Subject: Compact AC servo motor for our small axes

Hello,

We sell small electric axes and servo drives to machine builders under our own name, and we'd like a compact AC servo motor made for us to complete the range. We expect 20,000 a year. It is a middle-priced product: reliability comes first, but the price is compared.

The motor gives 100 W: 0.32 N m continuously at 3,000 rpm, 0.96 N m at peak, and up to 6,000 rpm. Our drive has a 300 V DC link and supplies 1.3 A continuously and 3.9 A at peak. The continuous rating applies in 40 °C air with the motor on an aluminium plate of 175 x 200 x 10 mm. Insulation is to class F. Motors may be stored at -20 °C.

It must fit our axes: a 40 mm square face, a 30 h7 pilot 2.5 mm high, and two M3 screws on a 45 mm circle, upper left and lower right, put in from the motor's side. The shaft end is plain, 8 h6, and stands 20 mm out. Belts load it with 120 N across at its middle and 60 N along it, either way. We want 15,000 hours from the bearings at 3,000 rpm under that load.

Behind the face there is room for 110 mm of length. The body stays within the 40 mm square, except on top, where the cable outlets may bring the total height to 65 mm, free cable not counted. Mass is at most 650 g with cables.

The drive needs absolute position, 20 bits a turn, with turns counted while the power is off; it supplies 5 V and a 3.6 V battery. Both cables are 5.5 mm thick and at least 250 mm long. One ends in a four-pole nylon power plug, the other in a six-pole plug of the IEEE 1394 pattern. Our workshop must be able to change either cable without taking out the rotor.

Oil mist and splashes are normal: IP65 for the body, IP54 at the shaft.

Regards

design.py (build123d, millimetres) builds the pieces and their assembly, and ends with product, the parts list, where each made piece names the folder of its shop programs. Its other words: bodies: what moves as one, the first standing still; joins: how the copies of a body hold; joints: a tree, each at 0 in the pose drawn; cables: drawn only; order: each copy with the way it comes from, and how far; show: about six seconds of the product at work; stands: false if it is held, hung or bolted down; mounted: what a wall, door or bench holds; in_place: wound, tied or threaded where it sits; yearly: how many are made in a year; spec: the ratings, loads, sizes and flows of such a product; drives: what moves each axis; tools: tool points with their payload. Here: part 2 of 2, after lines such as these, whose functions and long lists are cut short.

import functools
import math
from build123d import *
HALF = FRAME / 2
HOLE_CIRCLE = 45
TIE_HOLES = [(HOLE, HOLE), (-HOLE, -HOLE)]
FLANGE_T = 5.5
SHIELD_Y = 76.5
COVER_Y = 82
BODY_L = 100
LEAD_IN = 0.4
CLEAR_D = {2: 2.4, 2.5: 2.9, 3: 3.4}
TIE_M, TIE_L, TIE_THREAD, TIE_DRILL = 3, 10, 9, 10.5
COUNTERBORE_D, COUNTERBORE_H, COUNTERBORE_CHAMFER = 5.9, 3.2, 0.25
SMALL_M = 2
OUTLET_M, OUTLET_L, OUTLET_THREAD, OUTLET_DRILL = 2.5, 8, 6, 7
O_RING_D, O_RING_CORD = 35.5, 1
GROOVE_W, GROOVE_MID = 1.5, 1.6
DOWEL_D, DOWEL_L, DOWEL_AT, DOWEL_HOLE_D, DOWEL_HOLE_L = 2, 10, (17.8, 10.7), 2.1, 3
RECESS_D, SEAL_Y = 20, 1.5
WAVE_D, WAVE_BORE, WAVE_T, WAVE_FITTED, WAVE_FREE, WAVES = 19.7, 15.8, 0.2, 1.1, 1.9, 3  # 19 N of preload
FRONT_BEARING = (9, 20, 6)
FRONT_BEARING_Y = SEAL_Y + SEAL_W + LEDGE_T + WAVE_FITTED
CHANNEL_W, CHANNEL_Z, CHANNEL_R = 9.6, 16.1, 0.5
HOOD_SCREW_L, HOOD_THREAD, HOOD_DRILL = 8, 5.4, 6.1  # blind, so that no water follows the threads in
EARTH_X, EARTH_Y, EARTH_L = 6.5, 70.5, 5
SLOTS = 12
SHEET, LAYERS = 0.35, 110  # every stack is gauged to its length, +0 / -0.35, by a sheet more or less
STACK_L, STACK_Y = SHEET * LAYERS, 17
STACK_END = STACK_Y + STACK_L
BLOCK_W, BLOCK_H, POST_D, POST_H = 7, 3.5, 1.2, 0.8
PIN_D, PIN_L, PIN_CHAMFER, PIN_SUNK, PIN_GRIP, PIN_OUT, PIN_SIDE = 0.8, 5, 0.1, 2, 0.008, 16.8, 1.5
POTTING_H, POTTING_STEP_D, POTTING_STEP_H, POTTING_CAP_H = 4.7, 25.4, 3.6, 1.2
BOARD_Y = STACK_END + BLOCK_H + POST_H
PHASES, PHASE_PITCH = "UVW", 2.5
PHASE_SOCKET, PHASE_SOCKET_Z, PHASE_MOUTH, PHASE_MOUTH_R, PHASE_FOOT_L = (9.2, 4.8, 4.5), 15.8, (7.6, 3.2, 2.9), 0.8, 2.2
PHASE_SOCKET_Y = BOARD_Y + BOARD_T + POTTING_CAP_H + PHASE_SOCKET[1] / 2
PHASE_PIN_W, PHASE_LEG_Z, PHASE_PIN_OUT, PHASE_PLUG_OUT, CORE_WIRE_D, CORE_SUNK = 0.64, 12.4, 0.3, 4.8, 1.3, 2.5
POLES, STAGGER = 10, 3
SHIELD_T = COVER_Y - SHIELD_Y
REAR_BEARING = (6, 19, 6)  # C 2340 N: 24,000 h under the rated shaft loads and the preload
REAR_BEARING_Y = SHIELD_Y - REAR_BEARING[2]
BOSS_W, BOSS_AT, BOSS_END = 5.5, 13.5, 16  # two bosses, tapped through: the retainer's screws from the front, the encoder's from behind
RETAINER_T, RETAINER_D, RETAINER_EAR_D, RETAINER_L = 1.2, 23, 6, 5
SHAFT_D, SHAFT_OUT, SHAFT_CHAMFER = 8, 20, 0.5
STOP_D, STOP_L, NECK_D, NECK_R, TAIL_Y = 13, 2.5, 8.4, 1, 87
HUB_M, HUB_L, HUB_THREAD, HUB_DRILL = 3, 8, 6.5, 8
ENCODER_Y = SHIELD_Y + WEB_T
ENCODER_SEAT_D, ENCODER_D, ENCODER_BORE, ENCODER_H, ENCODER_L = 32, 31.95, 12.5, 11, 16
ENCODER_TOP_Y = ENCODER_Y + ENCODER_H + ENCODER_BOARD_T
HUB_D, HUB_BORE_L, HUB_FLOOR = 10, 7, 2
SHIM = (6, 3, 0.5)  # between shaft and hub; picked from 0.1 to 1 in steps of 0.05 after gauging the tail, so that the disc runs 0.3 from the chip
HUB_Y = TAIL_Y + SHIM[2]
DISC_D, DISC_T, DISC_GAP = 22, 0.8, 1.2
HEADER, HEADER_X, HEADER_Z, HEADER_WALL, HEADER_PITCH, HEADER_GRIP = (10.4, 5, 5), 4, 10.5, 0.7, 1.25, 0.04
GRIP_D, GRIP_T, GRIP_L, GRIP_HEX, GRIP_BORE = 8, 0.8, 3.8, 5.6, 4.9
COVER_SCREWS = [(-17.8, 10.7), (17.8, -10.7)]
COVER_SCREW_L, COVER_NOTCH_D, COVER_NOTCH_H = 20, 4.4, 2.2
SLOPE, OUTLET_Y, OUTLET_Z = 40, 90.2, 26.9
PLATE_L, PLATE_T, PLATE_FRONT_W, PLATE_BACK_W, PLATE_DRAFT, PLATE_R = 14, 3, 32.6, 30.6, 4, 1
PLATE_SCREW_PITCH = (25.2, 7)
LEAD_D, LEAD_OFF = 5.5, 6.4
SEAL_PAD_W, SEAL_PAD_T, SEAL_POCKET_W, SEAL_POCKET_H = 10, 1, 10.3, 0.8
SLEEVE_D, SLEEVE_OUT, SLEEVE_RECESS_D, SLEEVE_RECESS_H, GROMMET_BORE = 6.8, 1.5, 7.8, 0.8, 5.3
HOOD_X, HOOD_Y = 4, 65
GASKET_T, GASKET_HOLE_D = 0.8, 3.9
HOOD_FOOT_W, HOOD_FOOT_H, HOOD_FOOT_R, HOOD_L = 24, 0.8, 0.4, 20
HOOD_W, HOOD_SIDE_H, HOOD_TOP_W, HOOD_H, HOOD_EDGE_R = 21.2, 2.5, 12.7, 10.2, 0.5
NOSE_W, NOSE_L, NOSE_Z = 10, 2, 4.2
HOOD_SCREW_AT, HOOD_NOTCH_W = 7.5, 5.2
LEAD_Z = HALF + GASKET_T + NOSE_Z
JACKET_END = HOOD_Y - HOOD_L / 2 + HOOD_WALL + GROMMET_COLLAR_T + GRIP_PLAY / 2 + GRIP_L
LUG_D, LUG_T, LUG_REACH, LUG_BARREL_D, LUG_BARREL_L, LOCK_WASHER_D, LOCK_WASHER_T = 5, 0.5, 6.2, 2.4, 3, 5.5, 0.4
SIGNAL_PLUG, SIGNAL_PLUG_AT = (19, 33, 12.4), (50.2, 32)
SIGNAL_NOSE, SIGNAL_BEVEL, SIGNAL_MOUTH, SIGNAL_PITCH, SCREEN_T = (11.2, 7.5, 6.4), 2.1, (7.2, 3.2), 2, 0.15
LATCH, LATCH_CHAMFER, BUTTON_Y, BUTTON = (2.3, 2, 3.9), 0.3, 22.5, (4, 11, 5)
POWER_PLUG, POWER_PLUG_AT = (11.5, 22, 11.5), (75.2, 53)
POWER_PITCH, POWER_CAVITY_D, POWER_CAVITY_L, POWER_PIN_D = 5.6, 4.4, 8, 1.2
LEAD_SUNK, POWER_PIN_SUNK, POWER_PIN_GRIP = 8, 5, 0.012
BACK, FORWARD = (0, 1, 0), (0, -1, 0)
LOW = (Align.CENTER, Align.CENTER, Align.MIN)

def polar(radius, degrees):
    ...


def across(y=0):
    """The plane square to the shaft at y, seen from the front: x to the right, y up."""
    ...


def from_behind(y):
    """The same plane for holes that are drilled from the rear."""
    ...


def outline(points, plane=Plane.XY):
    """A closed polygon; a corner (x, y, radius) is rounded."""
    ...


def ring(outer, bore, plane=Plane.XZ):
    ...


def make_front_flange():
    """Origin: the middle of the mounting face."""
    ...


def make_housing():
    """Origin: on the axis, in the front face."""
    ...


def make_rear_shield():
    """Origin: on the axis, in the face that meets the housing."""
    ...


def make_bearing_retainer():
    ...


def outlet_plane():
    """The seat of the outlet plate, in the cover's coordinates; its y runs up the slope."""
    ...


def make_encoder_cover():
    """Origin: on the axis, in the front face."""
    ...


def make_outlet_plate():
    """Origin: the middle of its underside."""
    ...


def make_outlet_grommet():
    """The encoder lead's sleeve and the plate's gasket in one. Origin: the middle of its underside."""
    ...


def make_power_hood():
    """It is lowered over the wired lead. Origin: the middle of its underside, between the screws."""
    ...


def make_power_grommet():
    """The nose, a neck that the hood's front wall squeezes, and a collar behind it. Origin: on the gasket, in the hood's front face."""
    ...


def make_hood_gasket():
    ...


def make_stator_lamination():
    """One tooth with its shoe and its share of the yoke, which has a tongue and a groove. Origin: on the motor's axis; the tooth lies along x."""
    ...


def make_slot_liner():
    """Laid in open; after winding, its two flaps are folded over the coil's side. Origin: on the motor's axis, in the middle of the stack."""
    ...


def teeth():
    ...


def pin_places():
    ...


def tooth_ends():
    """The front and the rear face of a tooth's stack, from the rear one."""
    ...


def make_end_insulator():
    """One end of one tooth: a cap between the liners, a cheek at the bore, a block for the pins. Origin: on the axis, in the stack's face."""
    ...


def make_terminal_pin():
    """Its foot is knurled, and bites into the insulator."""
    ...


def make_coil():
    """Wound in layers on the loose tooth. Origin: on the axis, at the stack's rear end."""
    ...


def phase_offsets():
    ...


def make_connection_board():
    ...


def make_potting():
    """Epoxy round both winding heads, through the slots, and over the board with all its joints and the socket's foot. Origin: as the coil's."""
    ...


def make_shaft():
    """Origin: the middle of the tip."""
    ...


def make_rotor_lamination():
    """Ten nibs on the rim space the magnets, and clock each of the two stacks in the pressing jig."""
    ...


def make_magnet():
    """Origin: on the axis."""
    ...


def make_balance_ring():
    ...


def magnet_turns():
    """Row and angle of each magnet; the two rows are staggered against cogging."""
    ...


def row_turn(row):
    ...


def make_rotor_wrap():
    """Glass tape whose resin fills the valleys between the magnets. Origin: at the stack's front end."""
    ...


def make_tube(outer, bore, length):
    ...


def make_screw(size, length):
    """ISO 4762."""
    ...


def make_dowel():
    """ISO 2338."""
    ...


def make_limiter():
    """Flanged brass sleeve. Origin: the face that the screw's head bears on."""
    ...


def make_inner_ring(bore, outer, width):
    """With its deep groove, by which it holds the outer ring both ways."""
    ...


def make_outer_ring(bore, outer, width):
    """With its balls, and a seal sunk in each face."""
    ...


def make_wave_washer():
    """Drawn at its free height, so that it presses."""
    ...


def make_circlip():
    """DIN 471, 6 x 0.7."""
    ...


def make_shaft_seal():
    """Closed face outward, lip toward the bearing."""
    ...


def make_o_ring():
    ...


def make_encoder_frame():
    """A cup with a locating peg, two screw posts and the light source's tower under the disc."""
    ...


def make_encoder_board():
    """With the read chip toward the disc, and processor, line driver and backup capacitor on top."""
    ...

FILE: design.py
def make_encoder_hub():
    """Blind hub. Origin: the floor of its bore, where the shim lies."""
    seat = ENCODER_Y + ENCODER_H - DISC_GAP - DISC_T - HUB_Y
    bore, r, screw = REAR_BEARING[0] / 2 + 0.01, HUB_D / 2, CLEAR_D[HUB_M] / 2
    with BuildPart() as hub:
        revolve(outline([(screw, 0), (bore, 0), (bore, LEAD_IN - HUB_BORE_L), (bore + LEAD_IN, -HUB_BORE_L), (r, -HUB_BORE_L), (r, seat - 1),
                         (r + 1.5, seat - 1), (r + 1.5, seat), (r, seat), (r, HUB_FLOOR), (screw, HUB_FLOOR)], Plane.XZ), Axis.Z)
    return hub.part


def header_mouth(grip=0):
    """The keyed opening of the encoder's socket; the plug is larger by its grip."""
    with BuildSketch() as mouth:
        Rectangle(HEADER[0] - 2 * HEADER_WALL + grip, HEADER[2] - 2 * HEADER_WALL + grip)
        with Locations((HEADER_PITCH, -HEADER[2] / 2 + HEADER_WALL)):
            Rectangle(HEADER_PITCH, HEADER_WALL)
    return mouth.sketch


def make_encoder_socket():
    """Side-entry header, open at its top. Origin: the middle of its mouth."""
    with BuildPart() as socket:
        Box(HEADER[0], HEADER[2], HEADER[1], align=(Align.CENTER, Align.CENTER, Align.MAX))
        extrude(header_mouth(), 1 - HEADER[1], dir=(0, 0, 1), mode=Mode.SUBTRACT)
    return socket.part


def make_board_plug():
    """Six-way crimp housing. Origin: as the socket's."""
    with BuildPart() as plug:
        extrude(header_mouth(HEADER_GRIP), 1 - HEADER[1], dir=(0, 0, 1))
        Box(HEADER[0] - HEADER_WALL, HEADER[2] - 2 * HEADER_WALL, 1.5, align=LOW)
    return plug.part


def phase_mouth(grip=0):
    """The opening of the phase socket, with a key rib at one side; the plug is larger by its grip."""
    width, height, _ = PHASE_MOUTH
    with BuildSketch() as mouth:
        RectangleRounded(width + grip, height + grip, PHASE_MOUTH_R)
        with Locations((PHASE_PITCH / 2, height / 2)):
            Rectangle(PHASE_MOUTH_R, 2 * PHASE_MOUTH_R, mode=Mode.SUBTRACT)
    return mouth.sketch


def make_phase_pin():
    """Square pin, bent from the board up into the socket's mouth. Origin: level with that mouth."""
    w, leg, tip = PHASE_PIN_W / 2, PHASE_LEG_Z - PHASE_SOCKET_Z, BOARD_Y - PHASE_PIN_OUT - PHASE_SOCKET_Y
    with BuildPart() as pin:
        extrude(outline([(tip, leg - w), (w, leg - w), (w, -PHASE_PIN_OUT), (-w, -PHASE_PIN_OUT), (-w, leg + w), (tip, leg + w)], Plane.YZ),
                w, both=True)
    return pin.part


def make_phase_socket():
    """Side-entry header on a foot, so that its mouth stands clear of the resin. Origin: the middle of its mouth."""
    width, height, depth = PHASE_SOCKET
    with BuildPart() as socket:
        Box(width, height, depth, align=(Align.CENTER, Align.CENTER, Align.MAX))
        fillet(socket.edges().filter_by(Axis.Y).group_by(Axis.Z)[-1], CHANNEL_R)
        with Locations((0, -height / 2, -depth)):
            Box(width, POTTING_CAP_H, PHASE_FOOT_L, align=(Align.CENTER, Align.MAX, Align.MIN))
        extrude(phase_mouth(), -PHASE_MOUTH[2], dir=(0, 0, 1), mode=Mode.SUBTRACT)
        with Locations(*[(x, 0) for x in phase_offsets()]):
            add(make_phase_pin(), mode=Mode.SUBTRACT)
    return socket.part


def make_phase_plug():
    """Three-way crimp housing; the hood's waist lies over its ends, so that it can't back out. Origin: as the socket's."""
    with BuildPart() as plug:
        extrude(Pos(0, 0, -PHASE_MOUTH[2]) * phase_mouth(HEADER_GRIP), PHASE_MOUTH[2] + PHASE_PLUG_OUT, dir=(0, 0, 1))
        with Locations(*[(x, 0) for x in phase_offsets()]):
            add(make_phase_pin(), mode=Mode.SUBTRACT)
            with Locations((0, 0, PHASE_PLUG_OUT)):
                Hole(CORE_WIRE_D / 2, CORE_SUNK)
    return plug.part


def make_earth_lug():
    """Ring terminal; its crimp barrel points to -x."""
    with BuildPart() as lug:
        with BuildSketch():
            Circle(LUG_D / 2)
            Rectangle(LUG_REACH - LUG_BARREL_L / 2, LUG_BARREL_D - LUG_T, align=(Align.MAX, Align.CENTER))
            Circle(OUTLET_M / 2 + 0.1, mode=Mode.SUBTRACT)
        extrude(amount=LUG_T)
        with BuildSketch(Plane.YZ.offset(-LUG_REACH)), Locations((0, LUG_BARREL_D / 2 + 0.1)):
            Circle(LUG_BARREL_D / 2)
            Circle(CORE_WIRE_D / 2, mode=Mode.SUBTRACT)
        extrude(amount=LUG_BARREL_L)
    return lug.part


def make_cable_grip():
    """As crimped on the jacket. Origin: the face of its flange, whose square side points to -y."""
    with BuildPart() as grip:
        with BuildSketch():
            Circle(GRIP_D / 2)
            Rectangle(GRIP_D, GRIP_D / 2, align=(Align.CENTER, Align.MAX))
        extrude(amount=GRIP_T)
        for flats, mode in ((GRIP_HEX, Mode.ADD), (GRIP_BORE, Mode.SUBTRACT)):
            with BuildSketch():
                RegularPolygon(flats / 2, 6, major_radius=False, rotation=30)
            extrude(amount=GRIP_L, mode=mode)
    return grip.part


def make_lock_washer():
    """DIN 6798 A, toothed outside."""
    with BuildPart() as washer:
        with BuildSketch():
            add(ring(LOCK_WASHER_D, OUTLET_M + 0.2, Plane.XY))
            with PolarLocations(LOCK_WASHER_D / 2, 9):
                Rectangle(1.4, 0.6, mode=Mode.SUBTRACT)
        extrude(amount=LOCK_WASHER_T)
    return washer.part


def bevelled(width, height, bevel, y):
    """A plug's outline with its two left corners bevelled."""
    x, z = width / 2, height / 2
    return outline([(x, -z), (x, z), (bevel - x, z), (-x, z - bevel), (-x, bevel - z), (bevel - x, -z)], across(y))


def signal_nose(inset):
    return bevelled(SIGNAL_NOSE[0] - 2 * inset, SIGNAL_NOSE[2] - 2 * inset, SIGNAL_BEVEL - inset / 2, -SIGNAL_NOSE[1])


def make_signal_button():
    """Release button, flush in the shell's side. Origin: the middle of that side."""
    depth, wide, narrow = BUTTON
    with BuildPart() as button:
        extrude(outline([(0, -wide / 2), (depth, -narrow / 2), (depth, narrow / 2), (0, wide / 2)]), SIGNAL_PLUG[2] / 2, both=True)
    return button.part


def button_places():
    return [Pos(-SIGNAL_PLUG[0] / 2, BUTTON_Y), Location((SIGNAL_PLUG[0] / 2, BUTTON_Y, 0), (0, 0, 180))]


def make_signal_shell():
    """Six-pole plug of the IEEE 1394 pattern. Origin: the middle of its face."""
    width, length, height = SIGNAL_PLUG
    front, seam = 10, 0.6
    with BuildPart() as shell:
        extrude(bevelled(width, height, SIGNAL_BEVEL, 0), front, dir=BACK)
        extrude(bevelled(width - seam, height - seam, SIGNAL_BEVEL, front), seam, dir=BACK)
        with BuildSketch(across(front + seam)):
            RectangleRounded(width, height, 0.5)
        extrude(amount=front + seam - length)
        with GridLocations(width - LATCH[0], 0, 2, 1):
            Box(*LATCH, align=(Align.CENTER, Align.MAX, Align.CENTER))
        chamfer(shell.edges().group_by(Axis.Y)[0], LATCH_CHAMFER)
        with Locations(*button_places()):
            add(make_signal_button(), mode=Mode.SUBTRACT)
        with Locations(from_behind(length)):
            Hole(LEAD_D / 2, LEAD_SUNK)
    return shell.part


def make_signal_screen():
    with BuildPart() as screen:
        extrude(signal_nose(0), SIGNAL_NOSE[1], dir=BACK)
        extrude(signal_nose(SCREEN_T), SIGNAL_NOSE[1], dir=BACK, mode=Mode.SUBTRACT)
    return screen.part


def make_signal_insert():
    with BuildPart() as insert:
        extrude(signal_nose(SCREEN_T), SIGNAL_NOSE[1], dir=BACK)
        with BuildSketch(across(-SIGNAL_NOSE[1])):
            RectangleRounded(*SIGNAL_MOUTH, 0.3)
        extrude(amount=1 - SIGNAL_NOSE[1], mode=Mode.SUBTRACT)
    return insert.part


def make_signal_contact():
    """Origin: on the wall of the insert's mouth, level with the shell's face."""
    with BuildPart() as contact:
        extrude(outline([(-1, 0), (-1, 0.3), (-5.5, 0.6), (-6.7, 0.3), (-6.7, 0)], Plane.YZ), 0.5, both=True)
    return contact.part


def contact_places():
    return [Rot(0, turn, 0) * Pos(SIGNAL_PITCH * k, 0, -SIGNAL_MOUTH[1] / 2) for turn in (0, 180) for k in (-1, 0, 1)]


def make_power_plug():
    """Four-way nylon housing with a key groove underneath. Origin: the middle of its face."""
    width, length, height = POWER_PLUG
    with BuildPart() as plug:
        with BuildSketch(across()):
            RectangleRounded(width, height, 0.3)
            with Locations((0, -height / 2)):
                SlotOverall(1.4, 0.6, rotation=90, mode=Mode.SUBTRACT)
        extrude(amount=-length)
        extrude(outline([(3, height / 2), (6, height / 2), (6, height / 2 + 1)], Plane.YZ), 1, both=True)  # catch for the mating latch
        with Locations(across()), GridLocations(POWER_PITCH, POWER_PITCH, 2, 2):
            CounterBoreHole((POWER_PIN_D - POWER_PIN_GRIP) / 2, POWER_CAVITY_D / 2, POWER_CAVITY_L, POWER_CAVITY_L + POWER_PIN_SUNK)
        with Locations(from_behind(length)):
            Hole(LEAD_D / 2, LEAD_SUNK)
    return plug.part


def make_power_pin():
    with BuildPart() as pin:
        Cylinder(POWER_PIN_D / 2, POWER_PIN_SUNK + POWER_CAVITY_L - 1, align=LOW)
        fillet(pin.edges().sort_by(Axis.Z)[-1], POWER_PIN_D / 3)
    return pin.part


def power_pin_places():
    return [across(POWER_CAVITY_L + POWER_PIN_SUNK).location * place for place in GridLocations(POWER_PITCH, POWER_PITCH, 2, 2)]


# ---------------------------------------------------------------- places

def at(y, x=0, z=0):
    return Pos(x, y, HALF + z)


def facing_front(y, x=0, z=0):
    """A piece's z toward the shaft end, its y up."""
    return at(y, x, z) * Rot(90, 0, 0)


def facing_back(y, x=0, z=0):
    """A piece's z toward the encoder, its y up."""
    return facing_front(y, x, z) * Rot(0, 180, 0)


def point(place, x=0, y=0, z=0):
    return [round(v, 2) for v in (place * Pos(x, y, z)).position]


STATOR = facing_back(STACK_END)
OUTLET = at(COVER_Y) * outlet_plane().location
HOOD = at(HOOD_Y, HOOD_X, HALF + GASKET_T)
EARTH = at(EARTH_Y, EARTH_X, HALF)
PHASE_AT = at(PHASE_SOCKET_Y, HOOD_X, PHASE_SOCKET_Z)
HEADER_AT = at(ENCODER_TOP_Y + HEADER[2] / 2, HEADER_X, HEADER_Z + HEADER[1] / 2)
SIGNAL = Pos(*SIGNAL_PLUG_AT, SIGNAL_PLUG[2] / 2)
POWER = Pos(*POWER_PLUG_AT, POWER_PLUG[2] / 2)
PAD_UNDER = SEAL_POCKET_H - SEAL_PAD_T


if __name__ == "__main__":
    stator_sheet, rotor_sheet, liner, insulator = make_stator_lamination(), make_rotor_lamination(), make_slot_liner(), make_end_insulator()
    pin, magnet, balance_ring, o_ring = make_terminal_pin(), make_magnet(), make_balance_ring(), make_o_ring()
    tie_screw, outlet_screw, hood_screw = make_screw(TIE_M, TIE_L), make_screw(OUTLET_M, OUTLET_L), make_screw(OUTLET_M, HOOD_SCREW_L)
    cover_screw, encoder_screw, retainer_screw = (make_screw(SMALL_M, n) for n in (COVER_SCREW_L, ENCODER_L, RETAINER_L))
    coil, phase_pin, limiter = make_coil(), make_phase_pin(), make_limiter()
    grip, button, contact, power_pin = make_cable_grip(), make_signal_button(), make_signal_contact(), make_power_pin()
    assembly = Compound(children=[
        at(FLANGE_T) * make_housing(),  # Housing-1
        at(0) * make_front_flange(),  # Front flange-1
        at(SHIELD_Y) * make_rear_shield(),  # Rear shield-1
        at(COVER_Y) * make_encoder_cover(),  # Encoder cover-1
        *[facing_front(COUNTERBORE_H, x, z) * Rot(0, 0, 15) * tie_screw for x, z in TIE_HOLES],  # Tie screw
        *[facing_back(COVER_Y - COUNTERBORE_H, x, z) * tie_screw for x, z in TIE_HOLES],  # Tie screw
        *[facing_back(BODY_L - COVER_NOTCH_H, x, z) * cover_screw for x, z in COVER_SCREWS],  # Cover screw
        facing_back(SHIELD_Y + (SHIELD_T - DOWEL_L) / 2, *DOWEL_AT) * make_dowel(),  # Dowel-1
        *[facing_back(y) * o_ring for y in (FLANGE_T + GROOVE_MID, SHIELD_Y - GROOVE_MID, COVER_Y + GROOVE_MID)],  # O-ring
        facing_back(SEAL_Y) * make_shaft_seal(),  # Shaft seal-1
        facing_back(FRONT_BEARING_Y - WAVE_FITTED / 2) * make_wave_washer(),  # Wave washer-1
        facing_back(FRONT_BEARING_Y) * make_outer_ring(*FRONT_BEARING),  # Front bearing outer-1
        facing_back(FRONT_BEARING_Y) * make_inner_ring(*FRONT_BEARING),  # Front bearing inner-1
        facing_back(REAR_BEARING_Y) * make_outer_ring(*REAR_BEARING),  # Rear bearing outer-1
        facing_back(REAR_BEARING_Y) * make_inner_ring(*REAR_BEARING),  # Rear bearing inner-1
        facing_front(REAR_BEARING_Y) * Rot(0, 0, 90) * make_bearing_retainer(),  # Bearing retainer-1
        *[facing_front(REAR_BEARING_Y - RETAINER_T, x) * retainer_screw for x in (BOSS_AT, -BOSS_AT)],  # Retainer screw
        facing_back(SHIELD_Y) * make_circlip(),  # Circlip-1

        *[facing_back(STACK_Y + SHEET * k) * tooth * stator_sheet for tooth in teeth() for k in range(LAYERS)],  # Stator lamination
        *[facing_back(STACK_Y + STACK_L / 2) * tooth * Rot(turn, 0, 0) * liner for tooth in teeth() for turn in (0, 180)],  # Slot liner
        *[STATOR * tooth * end * insulator for tooth in teeth() for end in tooth_ends()],  # End insulator
        *[STATOR * place * Pos(0, 0, BLOCK_H - PIN_SUNK) * pin for place in pin_places()],  # Terminal pin
        *[STATOR * tooth * coil for tooth in teeth()],  # Coil
        facing_back(BOARD_Y) * make_connection_board(),  # Connection board-1
        PHASE_AT * make_phase_socket(),  # Phase socket-1
        *[PHASE_AT * Pos(x, 0) * phase_pin for x in phase_offsets()],  # Phase socket pin
        STATOR * make_potting(),  # Potting-1

        at(-SHAFT_OUT) * make_shaft(),  # Shaft-1
        *[facing_back(STACK_Y + SHEET * k) * Rot(0, 0, row_turn(2 * k // LAYERS)) * rotor_sheet for k in range(LAYERS)],  # Rotor lamination
        *[facing_back(STACK_Y + row * STACK_L / 2) * Rot(0, 0, turn) * magnet for row, turn in magnet_turns()],  # Magnet
        facing_front(STACK_Y) * balance_ring,  # Balance ring-1
        facing_back(STACK_END) * balance_ring,  # Balance ring-2
        facing_back(STACK_Y) * make_rotor_wrap(),  # Rotor wrap-1

        facing_back(ENCODER_Y) * make_encoder_frame(),  # Encoder frame-1
        facing_back(ENCODER_Y + ENCODER_H) * make_encoder_board(),  # Encoder board-1
        HEADER_AT * make_encoder_socket(),  # Encoder socket-1
        facing_back(TAIL_Y) * make_tube(*SHIM),  # Hub shim-1
        facing_back(HUB_Y) * make_encoder_hub(),  # Encoder hub-1
        facing_back(ENCODER_Y + ENCODER_H - DISC_GAP - DISC_T) * make_tube(DISC_D, HUB_D, DISC_T),  # Code disc-1
        facing_back(HUB_Y + HUB_FLOOR) * make_screw(HUB_M, HUB_L),  # Hub screw-1
        *[facing_back(ENCODER_TOP_Y, x) * encoder_screw for x in (BOSS_AT, -BOSS_AT)],  # Encoder screw
        HEADER_AT * make_board_plug(),  # Board plug-1

        OUTLET * make_outlet_plate(),  # Outlet plate-1
        OUTLET * Pos(0, 0, PAD_UNDER) * make_outlet_grommet(),  # Outlet grommet-1
        *[OUTLET * Pos(0, 0, PLATE_T) * place * Rot(0, 0, 30) * outlet_screw for place in GridLocations(*PLATE_SCREW_PITCH, 2, 2)],  # Outlet screw
        OUTLET * Pos(-LEAD_OFF, 0) * Rot(180, 0, 0) * Rot(0, 0, 90) * grip,  # Cable grip-1
        HOOD * make_power_hood(),  # Power hood-1
        at(HOOD_Y, HOOD_X, HALF) * make_hood_gasket(),  # Hood gasket-1
        HOOD * Pos(0, -HOOD_L / 2) * make_power_grommet(),  # Power grommet-1
        *[HOOD * Pos(x, 0, HOOD_SIDE_H) * limiter for x in (-HOOD_SCREW_AT, HOOD_SCREW_AT)],  # Hood sleeve
        *[HOOD * Pos(x, 0, HOOD_SIDE_H) * hood_screw for x in (-HOOD_SCREW_AT, HOOD_SCREW_AT)],  # Hood screw
        facing_front(JACKET_END, HOOD_X, LEAD_Z) * grip,  # Cable grip-2
        PHASE_AT * make_phase_plug(),  # Phase plug-1
        EARTH * make_lock_washer(),  # Lock washer-1
        EARTH * Pos(0, 0, LOCK_WASHER_T) * make_earth_lug(),  # Earth lug-1
        EARTH * Pos(0, 0, LOCK_WASHER_T + LUG_T) * make_screw(OUTLET_M, EARTH_L),  # Earth screw-1

        SIGNAL * make_signal_shell(),  # Encoder plug shell-1
        SIGNAL * make_signal_screen(),  # Encoder plug screen-1
        SIGNAL * make_signal_insert(),  # Encoder plug insert-1
        *[SIGNAL * place * button for place in button_places()],  # Encoder plug button
        *[SIGNAL * place * contact for place in contact_places()],  # Encoder plug contact
        POWER * make_power_plug(),  # Power plug-1
        *[POWER * place * power_pin for place in power_pin_places()],  # Power plug pin
    ])


def copies(piece, last, first=1):
    return [f"{piece}-{k}" for k in range(first, last + 1)]


def made(material, finish, **more):
    return {"material": material, "finish": finish, **more}


def bought(name, material, finish, grams=None, **more):
    return {"bought": name, "material": material, "finish": finish, **({"grams": grams} if grams else {}), **more}


def screw(size, length, finish="zinc steel"):
    return {"bought": f"ISO4762 M{size}x{length}", "finish": finish}


def put(names, way, travel):
    return {"put": names, "from": list(way), "travel": travel}


def run(*points):
    """A cable's way over the frame: a point, or a point and its direction."""
    return [["frame", *([list(p[0]), list(p[1])] if len(p) == 2 else [list(p)])] for p in points]


UP, DOWN, RIGHT, LEFT = (0, 0, 1), (0, 0, -1), (1, 0, 0), (-1, 0, 0)
NORMAL = (0, *polar(1, 90 + SLOPE))
INWARD = tuple(-v for v in NORMAL)
GREY_PAINT, BLACK_PAINT = "#4c4d50 paint", "#262627 paint"
ENCODER = "optical absolute encoder, 20 bit, multi-turn, 5 V 0.5 W, modular, for a shaft of 6"
SIGNAL_NAME = "six-pole encoder plug, IEEE 1394 pattern, screened, 30 V 0.5 A"
POWER_NAME = "four-pole power plug, nylon, crimp pins, 600 V 9 A"
PHASE_NAME = "keyed three-pole side-entry header, pitch 2.5, 300 V 5 A"
FRONT_BEARING_NAME = "ball bearing 699-2RS, 9 x 20 x 6, C 2480 N"
HOOD_BLACK = "#2e2e30 plastic"
MADE = {
    "Housing": made("aluminium 6063-T6", GREY_PAINT),
    "Front flange": made("aluminium A380", "aluminium"),
    "Rear shield": made("aluminium A380", GREY_PAINT),
    "Encoder cover": made("aluminium A380", BLACK_PAINT),
    "Outlet plate": made("aluminium A380", BLACK_PAINT),
    "Outlet grommet": made("rubber NBR", "black rubber"),
    "Power hood": made("PBT-GF30 V0", HOOD_BLACK),
    "Hood gasket": made("rubber NBR", "black rubber"),
    "Power grommet": made("rubber NBR", HOOD_BLACK),
    "Bearing retainer": made("steel DC01", "zinc steel"),
    "Stator lamination": made("electrical steel M270-35A", "steel"),  # insulated on both faces with bonding varnish
    "Rotor lamination": made("electrical steel M270-35A", "steel"),  # insulated on both faces with bonding varnish
    "End insulator": made("PBT-GF30 V0", "#e6dfc8 plastic"),
    "Terminal pin": made("brass C260", "tin"),
    "Connection board": made("FR4", "green"),
    "Shaft": made("steel C45", "steel"),
    "Balance ring": made("brass C360", "brass"),
}
TOOTH_STACKS = [copies("Stator lamination", LAYERS * (k + 1), LAYERS * k + 1) for k in range(SLOTS)]
ROTOR_SHEETS, MAGNETS = copies("Rotor lamination", LAYERS), copies("Magnet", 2 * POLES)
COILS, PINS = copies("Coil", SLOTS), copies("Terminal pin", 2 * SLOTS)
LINERS, INSULATORS = copies("Slot liner", 2 * SLOTS), copies("End insulator", 2 * SLOTS)
PHASE_PINS = copies("Phase socket pin", len(PHASES))
ENCODER_PARTS = ["Encoder frame-1", "Encoder board-1", "Encoder socket-1", "Encoder hub-1", "Code disc-1"]
SIGNAL_PARTS = ["Encoder plug shell-1", "Encoder plug screen-1", "Encoder plug insert-1", *copies("Encoder plug button", 2),
                *copies("Encoder plug contact", 6)]
POWER_PARTS = ["Power plug-1", *copies("Power plug pin", 4)]

# The leads' ways between outlet and plug
POWER_WAY = [(4, 40, 46), (4.5, 27, 48.6), (10, 13, 47.5), (24, 0, 39.4), (38, -5, 30.6), (52, -7, 22), (67, -7, 14), (82, -6, 8), (97, -4, 4),
             (112, 0, 2.8),
             (125, 10, 2.8), (133, 26, 3.4), (137, 50, 5.4), (137, 80, 7), (132, 101, 9.4), (121, 118, 12), (107, 126, 13.8), (93, 122, 12.8),
             (83, 110, 10.4),
             (77, 93, 7)]
SIGNAL_WAY = [(-3.6, 71, 61.5), (-4.6, 57, 66.6), (0, 43, 65.8), (10, 34, 60.6), (24, 29, 52.4), (39, 27, 42.4), (54, 27, 31.2), (69, 28, 19),
              (81, 29, 10),
              (93, 31, 4.4), (104, 34, 2.8), (116, 43, 2.8), (124, 56, 4.2), (127.6, 74, 6), (125, 92, 7.2), (116, 104, 7.5), (102, 109, 7.2),
              (88, 109, 7.5),
              (73, 105, 7.9), (60, 96, 7.6), (52, 81, 6.6)]
EARTH_LOOP = [(0, 1, 7), (-1.4, 4.6, 7.6), (-4.4, 5.9, 7), (-6.4, 5.8, 4)]  # in the hood, 12 longer than the straight way
SIGNAL_WIRE_D, HAIRPIN_X, HAIRPIN_Z, HAIRPIN_R = 0.8, 11.2, 20.8, 2.4


def phase_core(k, colour):
    """From the jacket's end down into the phase plug."""
    x = phase_offsets()[k]
    return {"d": CORE_WIRE_D, "finish": colour, "through": run(
        (point(at(JACKET_END, HOOD_X + CORE_WIRE_D * (k - 1), LEAD_Z - 0.5)), BACK),
        *[(point(PHASE_AT, x, 0, z), DOWN) for z in (PHASE_PLUG_OUT, PHASE_PLUG_OUT - CORE_SUNK)])}


def earth_core():
    """The slackest of the four: it passes over the phases and loops back into its lug."""
    z = LOCK_WASHER_T + LUG_BARREL_D / 2 + 0.1
    return {"d": CORE_WIRE_D, "finish": "green plastic", "through": run(
        (point(at(JACKET_END, HOOD_X, LEAD_Z + CORE_WIRE_D)), BACK), *[point(HOOD, *place) for place in EARTH_LOOP],
        *[(point(EARTH, x - LUG_REACH, 0, z), RIGHT) for x in (0, CORE_SUNK)])}


def signal_core(k, colour):
    """From the grip along its slot, and by a hairpin in the wireway to the board plug: slack for plugging in with the cover drawn back."""
    side = k - 2.5
    lane, x, y = SIGNAL_WIRE_D * side, HEADER_PITCH * side, OUTLET_Y + SIGNAL_WIRE_D * side
    turn = -GRIP_L - HAIRPIN_R
    return {"d": SIGNAL_WIRE_D, "finish": colour, "through": run(
        (point(OUTLET, -LEAD_OFF, lane, -GRIP_L), INWARD), (point(OUTLET, HAIRPIN_R - LEAD_OFF, lane, turn), RIGHT),
        (point(at(y, HAIRPIN_X - HAIRPIN_R, HAIRPIN_Z + HAIRPIN_R)), RIGHT), (point(at(y, HAIRPIN_X, HAIRPIN_Z)), DOWN),
        (point(at(y, HAIRPIN_X - HAIRPIN_R, HAIRPIN_Z - HAIRPIN_R)), LEFT), (point(HEADER_AT, x, -1, 1.5), DOWN))}


def tooth_steps(k):
    """One tooth is stacked, insulated and wound while it is still loose."""
    pair = slice(2 * k, 2 * k + 2)
    return {"group": f"tooth {k + 1}", "steps": [
        {"put": TOOTH_STACKS[k][:1]},
        *[put([sheet], BACK, 2) for sheet in TOOTH_STACKS[k][1:]],
        put(LINERS[pair], BACK, 44),
        *[put([name], way, 8) for name, way in zip(INSULATORS[pair], (FORWARD, BACK))],
        put(PINS[pair], BACK, 8),
        {"put": [COILS[k]], "in_place": "wound"}]}


product = {
    "name": "AC servo motor, 40 mm flange, 100 W",
    "yearly": 20000,
    "pieces": {
        **{name: {"folder": name.lower().replace(" ", "_"), **piece} for name, piece in MADE.items()},
        # The wire is bought, and wound on the teeth in the works
        "Coil": bought("motor winding of enamelled copper wire 0.315, class F, 52 turns, 1.08 ohm", "copper", "copper", 3.7),
        "Slot liner": bought("slot insulation from the roll, polyester and aramid laminate 0.15 x 41.5, class F, creased as it is put in", "PET",
                             "#efe9d8 plastic", flexible=True),
        "Potting": bought("thermally conductive potting epoxy, class F", "epoxy", "clear", 5),
        "Magnet": bought("sintered NdFeB arc magnet N45SH, 5 x 1.9 x 19.25, nickel plated", "NdFeB", "nickel", 1.1),
        "Rotor wrap": bought("resin-impregnated glass banding tape 0.2", "glass fibre", "clear", 1),
        "Front bearing outer": bought(FRONT_BEARING_NAME, "bearing steel 100Cr6", "steel", 5.5),
        "Front bearing inner": bought(FRONT_BEARING_NAME, "bearing steel 100Cr6", "steel", 2.5),
        "Rear bearing outer": {"bought": "BEARING 626"},
        "Rear bearing inner": {"bought": "BEARING 626"},
        "Wave washer": bought("bearing preload wave washer 15.8 x 19.7 x 0.2, 1.9 high", "spring steel", "blackened steel", 0.1, flexible=True),
        "Circlip": bought("circlip DIN 471 6 x 0.7", "spring steel", "blackened steel", 0.1, flexible=True),
        "Shaft seal": bought("rotary shaft seal 9 x 20 x 4, NBR", "rubber NBR", "#a4a4a4 plastic", 1.2),
        "O-ring": {"bought": f"ORING {O_RING_D}x{O_RING_CORD}", "material": "rubber NBR"},
        "Tie screw": screw(TIE_M, TIE_L),
        "Cover screw": screw(SMALL_M, COVER_SCREW_L, "blackened steel"),
        "Outlet screw": screw(OUTLET_M, OUTLET_L, "blackened steel"),
        "Hood screw": screw(OUTLET_M, HOOD_SCREW_L, "blackened steel"),
        "Retainer screw": screw(SMALL_M, RETAINER_L),
        "Encoder screw": screw(SMALL_M, ENCODER_L),
        "Hub screw": screw(HUB_M, HUB_L),
        "Earth screw": screw(OUTLET_M, EARTH_L),
        "Dowel": {"bought": f"ISO2338 {DOWEL_D}x{DOWEL_L}"},
        "Hub shim": bought("shim ring DIN 988 3 x 6 x 0.5", "steel DC01", "steel"),
        "Hood sleeve": bought("flanged compression limiter for M2.5, 3.7 x 3.3", "brass C360", "brass"),
        "Lock washer": bought("toothed lock washer DIN 6798 A 2.7", "spring steel", "zinc steel", 0.05),
        "Earth lug": bought("ring terminal M2.5, 0.5 mm2", "copper", "tin"),
        "Cable grip": bought("crimp flange with hexagon ferrule for a cable of 5.5", "brass C260", "brass"),
        "Phase socket": bought(PHASE_NAME, "PPS-GF40", "#e8e2cf plastic"),

        "Phase socket pin": bought(PHASE_NAME, "brass C260", "tin"),
        "Phase plug": bought("keyed three-way crimp plug, pitch 2.5, 300 V 5 A", "PBT-GF30 V0", "white plastic"),
        "Encoder frame": bought(ENCODER, "PPS-GF40", "black plastic", 6),
        "Encoder board": bought(ENCODER, "FR4", "#1d6b35 plastic", 3),
        "Encoder socket": bought(ENCODER, "PA6", "white plastic", 0.3),
        "Encoder hub": bought(ENCODER, "stainless steel 303", "steel", 4),
        "Code disc": bought(ENCODER, "glass", "chrome", 0.6),
        "Board plug": bought("keyed six-way crimp plug, pitch 1.25", "PA6", "#e8e2cf plastic", 0.2),
        "Encoder plug shell": bought(SIGNAL_NAME, "PBT-GF30", "#a9a9a7 plastic", 8),
        "Encoder plug screen": bought(SIGNAL_NAME, "steel DC01", "nickel", 0.4),
        "Encoder plug insert": bought(SIGNAL_NAME, "PBT-GF30", "#33302e plastic", 0.5),
        "Encoder plug button": bought(SIGNAL_NAME, "PBT-GF30", "black plastic", 0.4),
        "Encoder plug contact": bought(SIGNAL_NAME, "phosphor bronze", "gold"),
        "Power plug": bought(POWER_NAME, "PA6", "#e4e4e4 plastic", 2.4),
        "Power plug pin": bought(POWER_NAME, "brass C260", "gold"),
    },
    "bodies": {
        "frame": [],
        "rotor": ["Shaft-1", *ROTOR_SHEETS, *MAGNETS, *copies("Balance ring", 2), "Rotor wrap-1", "Front bearing inner-1", "Rear bearing inner-1",
                  "Circlip-1", "Hub shim-1", "Encoder hub-1", "Code disc-1", "Hub screw-1"],
    },
    "joins": [
        *[[a, b, "glue"] for stack in (*TOOTH_STACKS, ROTOR_SHEETS) for a, b in zip(stack, stack[1:])],
        *[[sheet, "Housing-1", "glue"] for stack in TOOTH_STACKS for sheet in stack],  # a retaining compound for 180 C
        *[[sheet, "Shaft-1", "press"] for sheet in ROTOR_SHEETS],  # wetted with the same compound, against the scatter of the punched bore
        *[[name, INSULATORS[k // 2 * 2 + 1], "press"] for k, name in enumerate(PINS)],
        *[[name, "Connection board-1", "solder"] for name in [*PINS, *PHASE_PINS]],
        *[[name, COILS[k // 2], "solder"] for k, name in enumerate(PINS)],
        *[[name, "Potting-1", "glue"] for name in [*COILS, *INSULATORS, "Phase socket-1", "Housing-1"]],
        # Each magnet is also glued to the fifty-five sheets under it, and drives them through that bond and their nibs
        *[[name, "Rotor wrap-1", "glue"] for name in [*MAGNETS, *copies("Balance ring", 2)]],
        *[[name, "Shaft-1", "glue"] for name in copies("Balance ring", 2)],
        *[[name, "Shaft-1", "press"] for name in ("Front bearing inner-1", "Rear bearing inner-1")],
        ["Dowel-1", "Rear shield-1", "press"],
        *[[name, "Power hood-1", "press"] for name in copies("Hood sleeve", 2)],
        ["Rear bearing outer-1", "Rear shield-1", "glue"],  # a retaining compound that can be undone takes out the end play
        # Hub screw, retainer screws, encoder screws, hood screws and tie screws are set with threadlocker
        # The two cable grips are crimped on their leads, which are no pieces; each is keyed and shut in by its outlet
        ["Circlip-1", "Shaft-1", "snap"],
        ["Shaft seal-1", "Front flange-1", "press"],
        ["Board plug-1", "Encoder socket-1", "press"],
        ["Phase plug-1", "Phase socket-1", "press"],
        *[[name, "Power plug-1", "press"] for name in copies("Power plug pin", 4)],  # they latch by lances
    ],
    "joints": [{"name": "shaft", "type": "hinge", "on": "frame", "moves": "rotor", "at": point(at(0)), "axis": list(FORWARD)}],
    "drives": [{"joint": "shaft", "by": ["Coil-1", "Magnet-1"], "rated": 0.32, "peak": 0.96, "speed": 6000 * 6, "brake": False}],
    "tools": [{"on": "Shaft-1", "at": point(at(-SHAFT_OUT / 2)), "payload_kg": 12.2}],  # the radial rating of 120 N as a weight
    "mounted": ["Front flange-1"],
    "stands": False,
    # Supplies, both from the servo drive, which also holds the overload protection and the safe torque off:
    #   300 V link, 1.3 A rated, 3.9 A peak: power plug, lead 4 x 0.5 mm2, cores U, V, W, phase plug and socket, connection board, twelve coils in star.
    #   Earth: power plug, green and yellow core, lug and toothed washer on the housing.
    #   5 V, 0.1 A, with the data pair and the 3.6 V battery for the turn count: encoder plug, screened lead 6 x 0.14 mm2, board plug, encoder.
    #   The motor has no brake, fan or stop button; the encoder reports the motor's temperature.
    "cables": [
        {"d": LEAD_D, "finish": "black rubber", "through": run(
            (point(at(JACKET_END, HOOD_X, LEAD_Z)), FORWARD), (point(HOOD, 0, -HOOD_L / 2 - NOSE_L, NOSE_Z), FORWARD), *POWER_WAY,
            (point(POWER, 0, POWER_PLUG[1]), FORWARD), (point(POWER, 0, POWER_PLUG[1] - LEAD_SUNK), FORWARD))},
        {"d": LEAD_D, "finish": "black rubber", "through": run(
            (point(OUTLET, -LEAD_OFF, 0, -GRIP_L), NORMAL), (point(OUTLET, -LEAD_OFF, 0, PLATE_T + SLEEVE_OUT), NORMAL), *SIGNAL_WAY,
            (point(SIGNAL, 0, SIGNAL_PLUG[1]), FORWARD), (point(SIGNAL, 0, SIGNAL_PLUG[1] - LEAD_SUNK), FORWARD))},
        *[phase_core(k, f"{colour} plastic") for k, colour in enumerate(("red", "white", "blue"))],
        earth_core(),
        *[signal_core(k, f"{colour} plastic") for k, colour in enumerate(("red", "black", "orange", "brown", "blue", "white"))],
    ],
    "order": [
        {"put": ["Housing-1"]},
        {"group": "stator", "steps": [
            *[step for k in range(SLOTS) for step in (tooth_steps(k), put([f"@tooth {k + 1}"], BACK, 52))],  # closed round a mandrel
            {"group": "board", "steps": [
                {"put": ["Connection board-1"]},
                put(["Phase socket-1", *PHASE_PINS], BACK, 8)]},
            put(["@board"], BACK, 8)]},
        put(["@stator"], FORWARD, 68),
        {"put": ["Potting-1"], "in_place": "poured"},  # rear end up, round a mandrel that also covers the socket's mouth
        put(["Hood gasket-1"], UP, 10),
        # Grommet, grip, phase plug and lug are on the power lead already, which is laid in from above while the hood is off
        put(["Phase plug-1"], UP, 12),
        put(["Power grommet-1"], UP, 10),
        put(["Cable grip-2"], UP, 10),
        put(["Lock washer-1"], UP, 10),
        put(["Earth lug-1"], UP, 10),
        put(["Earth screw-1"], UP, 14),
        {"group": "hood", "steps": [
            {"put": ["Power hood-1"]},
            put(copies("Hood sleeve", 2), UP, 12)]},
        put(["@hood"], UP, 14),
        put(copies("Hood screw", 2), UP, 18),
        {"group": "rotor", "steps": [
            {"put": ["Shaft-1"]},
            put(["Balance ring-2"], FORWARD, 84),
            *[put([sheet], FORWARD, 79) for sheet in ROTOR_SHEETS[::-1]],  # they go on as two bonded and gauged stacks
            put(["Balance ring-1"], FORWARD, 40),
            *[put([name], (-polar(1, turn)[0], 0, polar(1, turn)[1]), 8) for name, (_, turn) in zip(MAGNETS, magnet_turns())],
            {"put": ["Rotor wrap-1"], "in_place": "wound"},
            put(["Front bearing inner-1", "Front bearing outer-1"], FORWARD, 36),
            {"group": "rear end", "steps": [
                {"put": ["Rear shield-1"]},
                put(["Dowel-1"], BACK, 10),
                put(["O-ring-2"], FORWARD, 10),
                put(["O-ring-3"], BACK, 8),
                put(["Rear bearing inner-1", "Rear bearing outer-1"], FORWARD, 10),
                put(["Bearing retainer-1"], FORWARD, 8),
                put(copies("Retainer screw", 2), FORWARD, 10)]},
            put(["@rear end"], BACK, 22),
            put(["Circlip-1"], BACK, 14)]},
        put(["@rotor"], BACK, 102),
        put(copies("Tie screw", 4, 3), BACK, 18),
        {"group": "front end", "steps": [
            {"put": ["Front flange-1"]},
            put(["O-ring-1"], BACK, 10),
            put(["Wave washer-1"], BACK, 10)]},
        put(["@front end"], FORWARD, 36),
        put(copies("Tie screw", 2), FORWARD, 18),
        put(["Shaft seal-1"], FORWARD, 28),
        put(["Hub shim-1"], BACK, 4),
        put(ENCODER_PARTS, BACK, 14),
        put(copies("Encoder screw", 2), BACK, 22),
        put(["Hub screw-1"], BACK, 14),  # the encoder then stores its zero, with the rotor locked by winding current
        # Plate, grommet, grip and plugs are on the encoder's lead already, and the board plug is led in through the cover
        put(["Board plug-1"], UP, 14),
        put(["Encoder cover-1"], BACK, 20),
        put(copies("Cover screw", 2), BACK, 24),
        put(["Cable grip-1"], NORMAL, 10),
        put(["Outlet grommet-1"], NORMAL, 10),
        put(["Outlet plate-1"], NORMAL, 10),
        put(copies("Outlet screw", 4), NORMAL, 14),
        put(SIGNAL_PARTS, UP, 20),
        put(POWER_PARTS, UP, 20),
    ],
    "show": [
        {"move": {"shaft": 90}, "seconds": 0.8},
        {"move": {"shaft": 180}, "seconds": 0.8},
        {"move": {"shaft": 1620}, "seconds": 2.4, "steady": True},
        {"move": {"shaft": 0}, "seconds": 2},
    ],
    "spec": {
        "grams": 598,  # with the two leads, which weigh about 30
        "volts": 300,
        "watts": 100,
        "ip": 54,  # at the shaft's seal; the housing is IP65
        "mates": [["Front flange-1", f"PCD {HOLE_CIRCLE}"]],
        "loads": [
            {"on": "Shaft-1", "newtons": 120, "way": list(DOWN), "at": point(at(-SHAFT_OUT / 2))},
            {"on": "Shaft-1", "newtons": 60, "way": list(BACK), "at": point(at(-SHAFT_OUT))},
        ],
    },
}
